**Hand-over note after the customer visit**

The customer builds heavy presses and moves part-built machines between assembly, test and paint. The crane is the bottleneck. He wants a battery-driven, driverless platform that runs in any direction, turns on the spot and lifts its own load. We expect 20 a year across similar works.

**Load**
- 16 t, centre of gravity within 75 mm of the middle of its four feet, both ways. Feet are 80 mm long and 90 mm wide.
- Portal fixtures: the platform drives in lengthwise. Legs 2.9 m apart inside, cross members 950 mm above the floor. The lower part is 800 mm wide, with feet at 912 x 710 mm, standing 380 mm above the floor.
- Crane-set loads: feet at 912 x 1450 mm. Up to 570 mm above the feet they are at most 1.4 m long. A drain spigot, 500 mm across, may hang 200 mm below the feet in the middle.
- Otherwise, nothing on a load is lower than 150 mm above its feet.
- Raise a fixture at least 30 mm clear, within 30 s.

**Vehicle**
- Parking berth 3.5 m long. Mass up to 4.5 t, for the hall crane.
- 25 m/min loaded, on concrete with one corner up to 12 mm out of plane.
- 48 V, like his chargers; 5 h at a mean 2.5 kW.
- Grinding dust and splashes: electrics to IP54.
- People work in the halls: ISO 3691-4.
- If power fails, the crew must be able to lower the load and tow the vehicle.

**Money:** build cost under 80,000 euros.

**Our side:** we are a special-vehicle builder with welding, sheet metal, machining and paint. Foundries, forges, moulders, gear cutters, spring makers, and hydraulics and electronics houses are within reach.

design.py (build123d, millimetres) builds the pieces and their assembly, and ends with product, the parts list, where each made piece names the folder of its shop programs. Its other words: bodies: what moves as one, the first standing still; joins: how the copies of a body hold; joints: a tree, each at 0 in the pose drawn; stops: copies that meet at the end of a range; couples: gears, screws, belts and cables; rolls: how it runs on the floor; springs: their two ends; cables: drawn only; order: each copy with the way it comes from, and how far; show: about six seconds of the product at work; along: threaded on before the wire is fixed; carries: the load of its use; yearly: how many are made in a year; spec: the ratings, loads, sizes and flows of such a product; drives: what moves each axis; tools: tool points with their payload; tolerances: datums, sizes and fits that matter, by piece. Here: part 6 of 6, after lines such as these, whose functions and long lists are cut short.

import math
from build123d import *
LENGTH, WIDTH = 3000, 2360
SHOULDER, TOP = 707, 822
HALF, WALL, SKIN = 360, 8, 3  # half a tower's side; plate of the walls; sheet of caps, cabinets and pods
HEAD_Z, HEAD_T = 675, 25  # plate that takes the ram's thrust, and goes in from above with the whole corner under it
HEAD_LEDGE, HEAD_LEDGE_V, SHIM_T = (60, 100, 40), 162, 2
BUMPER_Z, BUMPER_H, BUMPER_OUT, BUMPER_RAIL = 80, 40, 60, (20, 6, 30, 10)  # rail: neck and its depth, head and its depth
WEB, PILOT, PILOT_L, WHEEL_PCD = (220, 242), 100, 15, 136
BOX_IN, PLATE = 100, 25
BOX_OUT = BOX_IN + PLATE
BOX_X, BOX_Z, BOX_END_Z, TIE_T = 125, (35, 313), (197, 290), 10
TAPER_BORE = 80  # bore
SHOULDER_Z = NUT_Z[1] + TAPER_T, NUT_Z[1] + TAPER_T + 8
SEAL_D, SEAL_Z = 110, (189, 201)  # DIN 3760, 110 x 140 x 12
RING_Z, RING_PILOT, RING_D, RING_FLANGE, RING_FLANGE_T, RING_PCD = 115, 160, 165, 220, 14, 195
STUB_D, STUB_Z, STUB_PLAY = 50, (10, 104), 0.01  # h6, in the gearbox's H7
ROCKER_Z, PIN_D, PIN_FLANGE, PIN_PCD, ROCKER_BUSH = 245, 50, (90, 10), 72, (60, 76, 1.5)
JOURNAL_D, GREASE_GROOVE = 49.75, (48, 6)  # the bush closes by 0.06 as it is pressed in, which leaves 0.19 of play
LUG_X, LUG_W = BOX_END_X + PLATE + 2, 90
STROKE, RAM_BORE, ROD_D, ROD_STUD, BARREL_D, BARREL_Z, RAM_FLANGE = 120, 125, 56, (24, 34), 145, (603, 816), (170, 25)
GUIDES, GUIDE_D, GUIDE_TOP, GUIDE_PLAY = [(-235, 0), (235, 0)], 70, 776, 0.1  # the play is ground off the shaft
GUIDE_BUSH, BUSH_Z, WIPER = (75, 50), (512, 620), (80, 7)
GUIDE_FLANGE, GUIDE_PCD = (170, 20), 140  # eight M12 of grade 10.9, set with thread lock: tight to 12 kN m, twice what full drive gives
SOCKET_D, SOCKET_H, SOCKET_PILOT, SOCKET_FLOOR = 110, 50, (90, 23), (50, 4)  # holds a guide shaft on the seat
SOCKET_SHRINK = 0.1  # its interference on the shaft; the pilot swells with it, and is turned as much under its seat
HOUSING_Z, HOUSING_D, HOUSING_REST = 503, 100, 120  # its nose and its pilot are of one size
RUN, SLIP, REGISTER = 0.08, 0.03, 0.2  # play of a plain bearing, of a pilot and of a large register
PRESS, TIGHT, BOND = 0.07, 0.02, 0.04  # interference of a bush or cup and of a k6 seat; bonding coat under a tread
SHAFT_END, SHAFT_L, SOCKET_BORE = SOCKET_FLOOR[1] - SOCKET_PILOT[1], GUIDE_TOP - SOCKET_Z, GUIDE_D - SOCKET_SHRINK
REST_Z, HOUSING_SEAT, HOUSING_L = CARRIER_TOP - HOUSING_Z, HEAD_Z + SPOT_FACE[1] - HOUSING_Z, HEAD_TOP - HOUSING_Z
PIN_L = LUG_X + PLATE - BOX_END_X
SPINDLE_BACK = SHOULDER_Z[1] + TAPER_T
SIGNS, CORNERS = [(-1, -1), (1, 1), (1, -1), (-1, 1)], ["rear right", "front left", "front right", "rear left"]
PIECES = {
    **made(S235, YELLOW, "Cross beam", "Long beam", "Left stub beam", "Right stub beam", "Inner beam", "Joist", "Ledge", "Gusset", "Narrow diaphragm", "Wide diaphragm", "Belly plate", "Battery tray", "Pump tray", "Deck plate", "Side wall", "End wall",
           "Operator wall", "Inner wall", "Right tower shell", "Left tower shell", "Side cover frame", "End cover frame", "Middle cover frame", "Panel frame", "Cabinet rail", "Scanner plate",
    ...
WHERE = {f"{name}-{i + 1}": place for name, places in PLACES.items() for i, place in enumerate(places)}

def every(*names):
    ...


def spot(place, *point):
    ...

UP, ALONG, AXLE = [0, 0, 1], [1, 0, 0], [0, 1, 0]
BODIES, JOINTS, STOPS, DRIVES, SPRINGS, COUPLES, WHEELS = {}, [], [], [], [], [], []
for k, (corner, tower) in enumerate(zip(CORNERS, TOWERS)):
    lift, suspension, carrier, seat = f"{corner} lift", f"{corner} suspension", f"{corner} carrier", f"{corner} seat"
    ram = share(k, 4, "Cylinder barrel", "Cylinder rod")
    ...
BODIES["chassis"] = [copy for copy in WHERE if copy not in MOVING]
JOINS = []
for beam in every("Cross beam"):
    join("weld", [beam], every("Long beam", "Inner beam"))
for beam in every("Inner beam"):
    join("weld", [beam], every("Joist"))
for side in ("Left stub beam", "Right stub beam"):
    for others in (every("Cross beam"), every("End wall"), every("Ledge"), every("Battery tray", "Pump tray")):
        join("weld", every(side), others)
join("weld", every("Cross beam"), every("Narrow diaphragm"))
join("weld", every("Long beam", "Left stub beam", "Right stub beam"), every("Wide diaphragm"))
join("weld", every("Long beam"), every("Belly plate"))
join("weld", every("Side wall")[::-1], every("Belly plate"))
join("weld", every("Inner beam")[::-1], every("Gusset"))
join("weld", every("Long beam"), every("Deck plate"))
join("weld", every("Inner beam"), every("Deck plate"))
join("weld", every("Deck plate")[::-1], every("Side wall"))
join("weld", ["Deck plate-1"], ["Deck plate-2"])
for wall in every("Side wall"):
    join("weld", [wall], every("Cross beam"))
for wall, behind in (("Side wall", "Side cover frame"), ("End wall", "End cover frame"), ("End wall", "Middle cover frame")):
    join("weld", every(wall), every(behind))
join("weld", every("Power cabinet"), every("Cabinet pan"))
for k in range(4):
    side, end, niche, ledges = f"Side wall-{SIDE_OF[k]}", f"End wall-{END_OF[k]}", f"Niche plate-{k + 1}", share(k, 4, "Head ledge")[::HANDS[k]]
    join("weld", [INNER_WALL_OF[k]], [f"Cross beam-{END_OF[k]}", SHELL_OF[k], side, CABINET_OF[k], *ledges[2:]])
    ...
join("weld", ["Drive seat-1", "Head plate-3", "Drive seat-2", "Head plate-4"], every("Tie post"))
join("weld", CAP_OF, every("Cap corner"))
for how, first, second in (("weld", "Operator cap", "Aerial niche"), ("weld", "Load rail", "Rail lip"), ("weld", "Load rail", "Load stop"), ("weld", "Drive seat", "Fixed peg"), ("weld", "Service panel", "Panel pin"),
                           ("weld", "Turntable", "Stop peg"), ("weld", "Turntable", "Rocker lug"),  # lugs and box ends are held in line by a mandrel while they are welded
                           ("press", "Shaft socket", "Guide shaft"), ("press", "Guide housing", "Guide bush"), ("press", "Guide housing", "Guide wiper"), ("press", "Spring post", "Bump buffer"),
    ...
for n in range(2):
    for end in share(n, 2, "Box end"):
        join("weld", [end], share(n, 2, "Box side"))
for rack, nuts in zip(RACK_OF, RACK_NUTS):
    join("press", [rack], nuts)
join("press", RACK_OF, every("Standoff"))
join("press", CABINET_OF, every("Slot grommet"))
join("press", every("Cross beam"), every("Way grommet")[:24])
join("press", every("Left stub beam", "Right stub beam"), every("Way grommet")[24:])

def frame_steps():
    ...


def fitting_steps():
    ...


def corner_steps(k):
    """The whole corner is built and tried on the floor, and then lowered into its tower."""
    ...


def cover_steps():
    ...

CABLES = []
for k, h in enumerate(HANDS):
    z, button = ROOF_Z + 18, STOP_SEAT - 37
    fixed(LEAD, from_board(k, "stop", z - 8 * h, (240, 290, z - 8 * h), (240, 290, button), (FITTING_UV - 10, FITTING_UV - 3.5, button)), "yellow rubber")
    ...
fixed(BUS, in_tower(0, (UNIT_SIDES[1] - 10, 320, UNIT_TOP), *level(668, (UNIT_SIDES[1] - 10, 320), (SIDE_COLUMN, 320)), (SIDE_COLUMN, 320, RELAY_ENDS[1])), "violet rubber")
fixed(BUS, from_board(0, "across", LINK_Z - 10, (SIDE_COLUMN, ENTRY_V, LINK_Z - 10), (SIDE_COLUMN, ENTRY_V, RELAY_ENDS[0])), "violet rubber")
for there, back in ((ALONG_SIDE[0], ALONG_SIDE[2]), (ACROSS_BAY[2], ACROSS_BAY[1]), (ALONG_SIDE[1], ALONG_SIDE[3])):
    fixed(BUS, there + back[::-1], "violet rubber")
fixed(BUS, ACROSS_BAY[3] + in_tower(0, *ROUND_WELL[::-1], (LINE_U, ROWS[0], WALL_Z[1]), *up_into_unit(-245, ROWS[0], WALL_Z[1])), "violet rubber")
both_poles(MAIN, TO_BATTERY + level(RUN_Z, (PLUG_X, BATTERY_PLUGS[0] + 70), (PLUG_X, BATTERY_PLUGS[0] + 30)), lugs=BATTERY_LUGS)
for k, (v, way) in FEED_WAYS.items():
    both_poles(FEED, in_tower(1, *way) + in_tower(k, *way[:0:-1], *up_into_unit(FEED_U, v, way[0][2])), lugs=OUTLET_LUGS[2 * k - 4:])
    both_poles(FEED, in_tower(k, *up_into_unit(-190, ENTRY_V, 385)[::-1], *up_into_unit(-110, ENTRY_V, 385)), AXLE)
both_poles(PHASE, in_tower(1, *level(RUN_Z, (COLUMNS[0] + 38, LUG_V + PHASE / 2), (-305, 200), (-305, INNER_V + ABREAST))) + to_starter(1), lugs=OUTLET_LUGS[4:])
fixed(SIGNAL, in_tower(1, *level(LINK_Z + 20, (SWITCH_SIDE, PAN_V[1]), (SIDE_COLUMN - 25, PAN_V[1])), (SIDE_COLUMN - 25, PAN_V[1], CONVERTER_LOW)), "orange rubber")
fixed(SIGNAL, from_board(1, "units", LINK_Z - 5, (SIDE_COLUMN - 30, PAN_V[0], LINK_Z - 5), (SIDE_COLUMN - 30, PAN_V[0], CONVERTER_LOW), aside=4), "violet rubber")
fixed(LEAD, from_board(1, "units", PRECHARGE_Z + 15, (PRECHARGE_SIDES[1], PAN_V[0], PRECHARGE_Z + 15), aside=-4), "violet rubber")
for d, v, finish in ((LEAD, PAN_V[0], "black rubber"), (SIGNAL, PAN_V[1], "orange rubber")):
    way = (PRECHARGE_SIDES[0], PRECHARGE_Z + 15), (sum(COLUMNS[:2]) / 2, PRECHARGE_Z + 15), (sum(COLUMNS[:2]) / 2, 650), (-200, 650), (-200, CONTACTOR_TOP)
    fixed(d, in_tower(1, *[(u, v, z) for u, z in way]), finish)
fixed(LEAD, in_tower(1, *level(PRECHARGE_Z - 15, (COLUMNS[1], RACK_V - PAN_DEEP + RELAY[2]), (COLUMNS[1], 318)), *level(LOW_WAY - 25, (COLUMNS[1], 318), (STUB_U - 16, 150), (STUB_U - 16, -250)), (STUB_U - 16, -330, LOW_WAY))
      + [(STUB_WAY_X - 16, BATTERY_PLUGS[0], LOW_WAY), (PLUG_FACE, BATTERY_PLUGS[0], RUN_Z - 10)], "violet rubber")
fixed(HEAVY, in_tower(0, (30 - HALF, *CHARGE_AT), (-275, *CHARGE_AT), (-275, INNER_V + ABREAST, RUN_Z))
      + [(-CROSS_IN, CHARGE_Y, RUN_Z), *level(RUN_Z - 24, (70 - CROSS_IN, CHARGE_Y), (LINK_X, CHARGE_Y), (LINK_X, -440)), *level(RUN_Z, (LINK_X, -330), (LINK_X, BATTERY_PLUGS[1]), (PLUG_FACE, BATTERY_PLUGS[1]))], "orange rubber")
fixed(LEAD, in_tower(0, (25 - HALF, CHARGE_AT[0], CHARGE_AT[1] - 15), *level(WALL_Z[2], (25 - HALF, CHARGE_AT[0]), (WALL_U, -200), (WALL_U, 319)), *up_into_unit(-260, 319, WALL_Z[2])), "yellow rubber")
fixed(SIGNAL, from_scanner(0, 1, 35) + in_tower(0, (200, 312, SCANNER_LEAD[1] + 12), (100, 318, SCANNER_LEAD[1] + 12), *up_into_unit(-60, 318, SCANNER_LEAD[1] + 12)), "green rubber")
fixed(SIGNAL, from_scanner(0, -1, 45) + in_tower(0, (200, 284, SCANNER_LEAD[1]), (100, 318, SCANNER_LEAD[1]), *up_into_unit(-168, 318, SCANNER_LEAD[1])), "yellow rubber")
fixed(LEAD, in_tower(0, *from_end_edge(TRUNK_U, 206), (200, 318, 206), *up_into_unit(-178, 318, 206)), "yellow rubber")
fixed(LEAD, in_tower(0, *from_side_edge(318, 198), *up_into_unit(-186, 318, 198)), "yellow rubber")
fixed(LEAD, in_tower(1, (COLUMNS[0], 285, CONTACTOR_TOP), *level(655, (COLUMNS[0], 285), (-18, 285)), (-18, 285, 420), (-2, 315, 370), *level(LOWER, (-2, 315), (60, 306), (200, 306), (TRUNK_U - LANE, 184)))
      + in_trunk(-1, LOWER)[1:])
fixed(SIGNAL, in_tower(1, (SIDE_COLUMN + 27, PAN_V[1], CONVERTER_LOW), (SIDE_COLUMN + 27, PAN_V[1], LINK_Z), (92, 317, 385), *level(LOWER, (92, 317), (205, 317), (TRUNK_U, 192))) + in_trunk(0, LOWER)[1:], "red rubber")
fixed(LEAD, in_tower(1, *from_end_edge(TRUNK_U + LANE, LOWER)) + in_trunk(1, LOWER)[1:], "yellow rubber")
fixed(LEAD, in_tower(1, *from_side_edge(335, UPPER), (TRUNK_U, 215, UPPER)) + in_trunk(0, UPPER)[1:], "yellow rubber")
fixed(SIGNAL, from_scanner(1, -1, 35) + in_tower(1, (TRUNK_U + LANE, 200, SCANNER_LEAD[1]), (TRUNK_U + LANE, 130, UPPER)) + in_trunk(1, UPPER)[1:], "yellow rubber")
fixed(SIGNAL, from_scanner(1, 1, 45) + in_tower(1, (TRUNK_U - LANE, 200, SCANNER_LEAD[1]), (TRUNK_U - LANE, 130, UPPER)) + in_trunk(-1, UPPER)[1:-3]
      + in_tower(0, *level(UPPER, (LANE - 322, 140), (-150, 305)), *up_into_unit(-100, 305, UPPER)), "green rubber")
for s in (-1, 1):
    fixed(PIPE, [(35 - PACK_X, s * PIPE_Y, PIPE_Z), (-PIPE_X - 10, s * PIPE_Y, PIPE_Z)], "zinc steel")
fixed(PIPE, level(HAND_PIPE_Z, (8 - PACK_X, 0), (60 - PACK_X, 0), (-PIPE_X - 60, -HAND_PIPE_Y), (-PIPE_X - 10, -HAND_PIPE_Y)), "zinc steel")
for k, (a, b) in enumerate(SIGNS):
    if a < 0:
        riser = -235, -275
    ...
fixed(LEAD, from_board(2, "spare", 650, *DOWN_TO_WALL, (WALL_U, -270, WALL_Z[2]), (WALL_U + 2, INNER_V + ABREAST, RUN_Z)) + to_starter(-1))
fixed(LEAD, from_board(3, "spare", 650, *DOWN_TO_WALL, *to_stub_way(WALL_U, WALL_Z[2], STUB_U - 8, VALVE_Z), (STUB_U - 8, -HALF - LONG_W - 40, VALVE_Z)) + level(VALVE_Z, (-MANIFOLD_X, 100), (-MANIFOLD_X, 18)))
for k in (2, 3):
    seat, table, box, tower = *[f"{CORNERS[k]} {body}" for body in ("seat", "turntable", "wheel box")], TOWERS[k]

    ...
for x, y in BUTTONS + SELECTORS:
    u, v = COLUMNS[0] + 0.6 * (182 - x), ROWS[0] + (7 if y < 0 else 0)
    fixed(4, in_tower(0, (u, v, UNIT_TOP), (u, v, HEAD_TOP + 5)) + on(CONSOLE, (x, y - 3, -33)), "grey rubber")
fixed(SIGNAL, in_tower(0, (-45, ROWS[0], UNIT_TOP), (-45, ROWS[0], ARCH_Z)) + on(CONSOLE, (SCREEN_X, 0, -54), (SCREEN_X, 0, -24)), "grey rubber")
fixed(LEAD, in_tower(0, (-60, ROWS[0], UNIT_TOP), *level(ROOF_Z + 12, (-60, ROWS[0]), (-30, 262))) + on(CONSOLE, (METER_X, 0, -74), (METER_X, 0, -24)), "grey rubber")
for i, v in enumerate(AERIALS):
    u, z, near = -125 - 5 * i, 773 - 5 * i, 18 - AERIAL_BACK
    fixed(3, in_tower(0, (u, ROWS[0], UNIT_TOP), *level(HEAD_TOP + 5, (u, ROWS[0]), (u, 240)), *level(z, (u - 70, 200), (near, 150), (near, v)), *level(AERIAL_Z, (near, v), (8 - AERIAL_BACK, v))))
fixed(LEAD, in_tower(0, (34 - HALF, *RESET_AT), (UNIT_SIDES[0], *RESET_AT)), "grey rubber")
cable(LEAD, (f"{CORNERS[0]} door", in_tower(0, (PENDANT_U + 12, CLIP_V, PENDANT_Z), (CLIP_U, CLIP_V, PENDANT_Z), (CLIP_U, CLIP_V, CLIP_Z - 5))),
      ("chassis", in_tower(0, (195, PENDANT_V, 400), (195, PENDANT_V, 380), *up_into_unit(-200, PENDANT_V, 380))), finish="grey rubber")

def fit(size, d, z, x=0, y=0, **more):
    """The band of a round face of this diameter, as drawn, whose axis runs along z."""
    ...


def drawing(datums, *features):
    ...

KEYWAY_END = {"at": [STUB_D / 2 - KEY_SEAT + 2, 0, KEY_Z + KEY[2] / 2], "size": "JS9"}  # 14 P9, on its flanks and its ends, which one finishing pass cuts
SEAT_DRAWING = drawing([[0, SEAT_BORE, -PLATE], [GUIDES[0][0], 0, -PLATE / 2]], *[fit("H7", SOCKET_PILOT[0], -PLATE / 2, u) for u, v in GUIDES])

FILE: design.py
TOLERANCES = {
    "Bearing ring": drawing([[RING_FLANGE / 2 - 2, 0, BOX_OUT], [0, 0, SHOULDER_Z[1] + 10]], fit("h8", RING_PILOT - REGISTER, BOX_OUT - 4),
                            *[{"at": [0, 0, z], "size": "JS7", "position": 0.04, "ra": 1.6} for z in (SHOULDER_Z[0] - 10, SHOULDER_Z[1] + 10)]),
    "Wheel spindle": drawing([[TAPER_BORE / 2 + 6, 0, SPINDLE_BACK], [(TAPER_BORE + TIGHT) / 2, 0, SHOULDER_Z[1]]], fit("js6", TAPER_BORE + TIGHT, SHOULDER_Z[1], ra=0.8), fit("h9", SEAL_D, SEAL_Z[0] + 5, ra=0.8),
                             fit("js6", STUB_D - STUB_PLAY, STUB_Z[1] - 4, ra=0.8), fit("h8", PILOT - REGISTER, WEB[0] + 5), KEYWAY_END),
    "Wheel hub": drawing([[PILOT / 2 + 5, 0, WEB[0]], [0, 0, WEB[0] + 10]], fit("H8", PILOT, WEB[0] + 10)),
    "Box side": drawing([[BOX_X - 10, 0, 0], [0, 0, -PLATE / 2]], fit("H8", RING_PILOT, -PLATE / 2)),
    "Box end": drawing([[BOX_IN - 10, 0, 0], [0, 0, -PLATE / 2]], fit("H7", ROCKER_BUSH[0], -PLATE / 2)),
    "Rocker lug": drawing([[0, LUG_W / 2 + 10, 0], [0, 0, -PLATE / 2]], fit("H7", PIN_D, -PLATE / 2)),
    "Rocker bush": drawing([[ROCKER_BUSH[1] / 2 - 2, 0, 0], [0, 0, PLATE / 2]], fit("js7", ROCKER_BUSH[0] + PRESS, PLATE / 2), fit("H8", PIN_D, PLATE / 2)),
    "Rocker pin": drawing([[PIN_FLANGE[0] / 2 - 2, 0, 0], [PIN_D / 2 - SLIP, 0, -10]], fit("h7", PIN_D - 2 * SLIP, -10), fit("h8", JOURNAL_D, 5 - PIN_L, ra=0.8)),
    "Guide shaft": drawing([[0, 0, SHAFT_END], [GUIDE_D / 2, 0, 0]], fit("h6", GUIDE_D - GUIDE_PLAY, SHAFT_L / 2, ra=0.4), fit("h6", GUIDE_D, SOCKET_H / 2)),
    "Shaft socket": drawing([[GUIDE_FLANGE[0] / 2 - 2, 0, 0], [0, 0, SOCKET_H / 2]], fit("JS7", SOCKET_BORE, SOCKET_H / 2), fit("h7", SOCKET_PILOT[0] - SOCKET_SHRINK, -10)),
    "Guide housing": drawing([[GUIDE_FLANGE[0] / 2 - 2, 0, HOUSING_SEAT], [0, 0, HOUSING_L / 2]], fit("H7", GUIDE_BUSH[0], HOUSING_L / 2, ra=1.6), fit("h7", HOUSING_D - SLIP, HOUSING_L - 10)),
    "Head plate": drawing([[0, HEAD_LEDGE_V, -HEAD_T], [GUIDES[0][0], 0, -HEAD_T / 2]], *[fit("H7", HOUSING_D, -HEAD_T / 2, u) for u, v in GUIDES]),
    "Caster seat": SEAT_DRAWING,
    "Drive seat": SEAT_DRAWING,
}
LIFTS, SWIVELS = [f"{c} lift" for c in CORNERS], [f"{c} swivel" for c in CORNERS[2:]] + [f"{c} caster swivel" for c in CORNERS[:2]]

product = {
    "name": "Omnidirectional lifting AGV platform",
    "yearly": 20,
    "pieces": PIECES,
    "bodies": BODIES,
    "joins": JOINS,
    "joints": JOINTS,
    "stops": STOPS,
    "couples": COUPLES,
    "springs": SPRINGS,
    "drives": DRIVES,
    "rolls": {"along": ALONG, "wheels": WHEELS},  # it also runs sideways, aslant and on the spot, as its units are steered
    "tools": [{"on": rail, "at": spot(WHERE[rail]), "payload_kg": 8000} for rail in every("Load rail")],  # 16 t along the two rails, or on four feet over the long beams
    "carries": [{"on": every("Load rail"), "newtons": 157000}],
    # 48 V, 220 A at rated torque: battery with its 300 A fuse, 2 x 50 mm2, lockable main switch, two-pole contactor, fuse block, all under one shroud. From there 150 A and 2 x 35 mm2 to each
    # drive tower, and 80 A and 2 x 16 mm2 to the power pack's start contactor, 60 A. The drives hold their peak for 2 s at most; the fuses bear that 1.6 times their rating for minutes.
    # The precharge unit fills the drives' links through 10 ohm, and lets the contactor close at 90%. The contactor's mirror contact goes to the safety controller, which finds a weld.
    # 48 V 60 A: a twin lead from the charge socket to the battery's charge port, behind its own 80 A fuse and relay. The socket's pilot contact locks the drives out.
    # 24 V 20 A: the converter, on the main switch's fused tap. Output 1, 3 A at most, feeds the violet line: four boards, lamps, sounders, encoders and drive logic.
    # Output 2, 9.2 A at most, feeds the operator's tower: PC, screen, safety controller, both scanners and, through the safety relay, the enable lines. 5 V and 3.3 V: each board's regulators.
    # Each gearmotor: its own servo drive, 55 A and 120 A at peak, by three orange cores of 16 mm2 and an M40 plug; the green lead carries brake and encoder. All pass the slip ring.
    # Limit switches and swivel encoder: inputs and CAN port of a drive. Ram encoder and pressure sensor: the tower's board. Battery: CAN.
    # The PC stops a lift above 67 bar on one ram, or above 48 bar as the mean of the four, which is an overload. On the way down it shuts the holding valve of a ram that runs ahead.
    # Each board switches its holding valve, its lamp and one more load: a sounder at the castor towers, the start contactor front right, the lowering valve rear left.
    # Stop buttons: two loops in series through the four boards, and through no socket but the line's two. These, the four 8k2 edges and each scanner's two OSSDs are wired to the
    # safety controller's own inputs; none goes over CAN. The edges stop the loaded vehicle within 30 of their travel from the creep speed, 0.15 m/s; it runs faster, or lowers, only with both scanners' fields clear.
    # Its safety relay feeds two enable lines, each behind its own 5 A fuse. A, 3 A: the holding valves and one channel of safe torque off. B, 3.8 A: the four brakes, the contactor's coil and the other channel.
    # The drives' brake outputs have no other supply than B, so a stop drops all four brakes whatever a drive does.
    # Without power: the knobs of the holding valves, under the lids, and the hand valve under the filler hatch lower the body; the key and an outside 24 V behind each drive tower's door free its brakes.
    # Buttons, selectors, reset and pendant: inputs of the safety controller. Screen, meter and aerials: the PC, which finds its way from its gyro and the two scans, sent over Ethernet.
    # The fixed runs are tied to the walls and beams every 300, and each lead ends in a plug or lug
    "cables": CABLES,
    "tolerances": TOLERANCES,
    "order": frame_steps() + fitting_steps() + [step for k in range(4) for step in corner_steps(k)] + cover_steps(),
    "show": [
        {"move": {"roll": 600}, "seconds": 1.5},
        {"move": dict.fromkeys(LIFTS, STROKE), "seconds": 1.5},
        {"move": dict.fromkeys(SWIVELS, 90), "seconds": 1},  # the two wheels of a unit run against each other to turn it, and the castors trail
        {"move": dict.fromkeys(SWIVELS, 0), "seconds": 1},
        {"move": {"roll": 0}, "seconds": 1.5},
        {"move": dict.fromkeys(LIFTS, 0), "seconds": 1},
    ],
    "spec": {"size": [LENGTH + 2 * BUMPER_OUT, None, TOP + SKIN], "grams": 4100000, "volts": 48, "watts": 2500, "run_hours": 5},
}
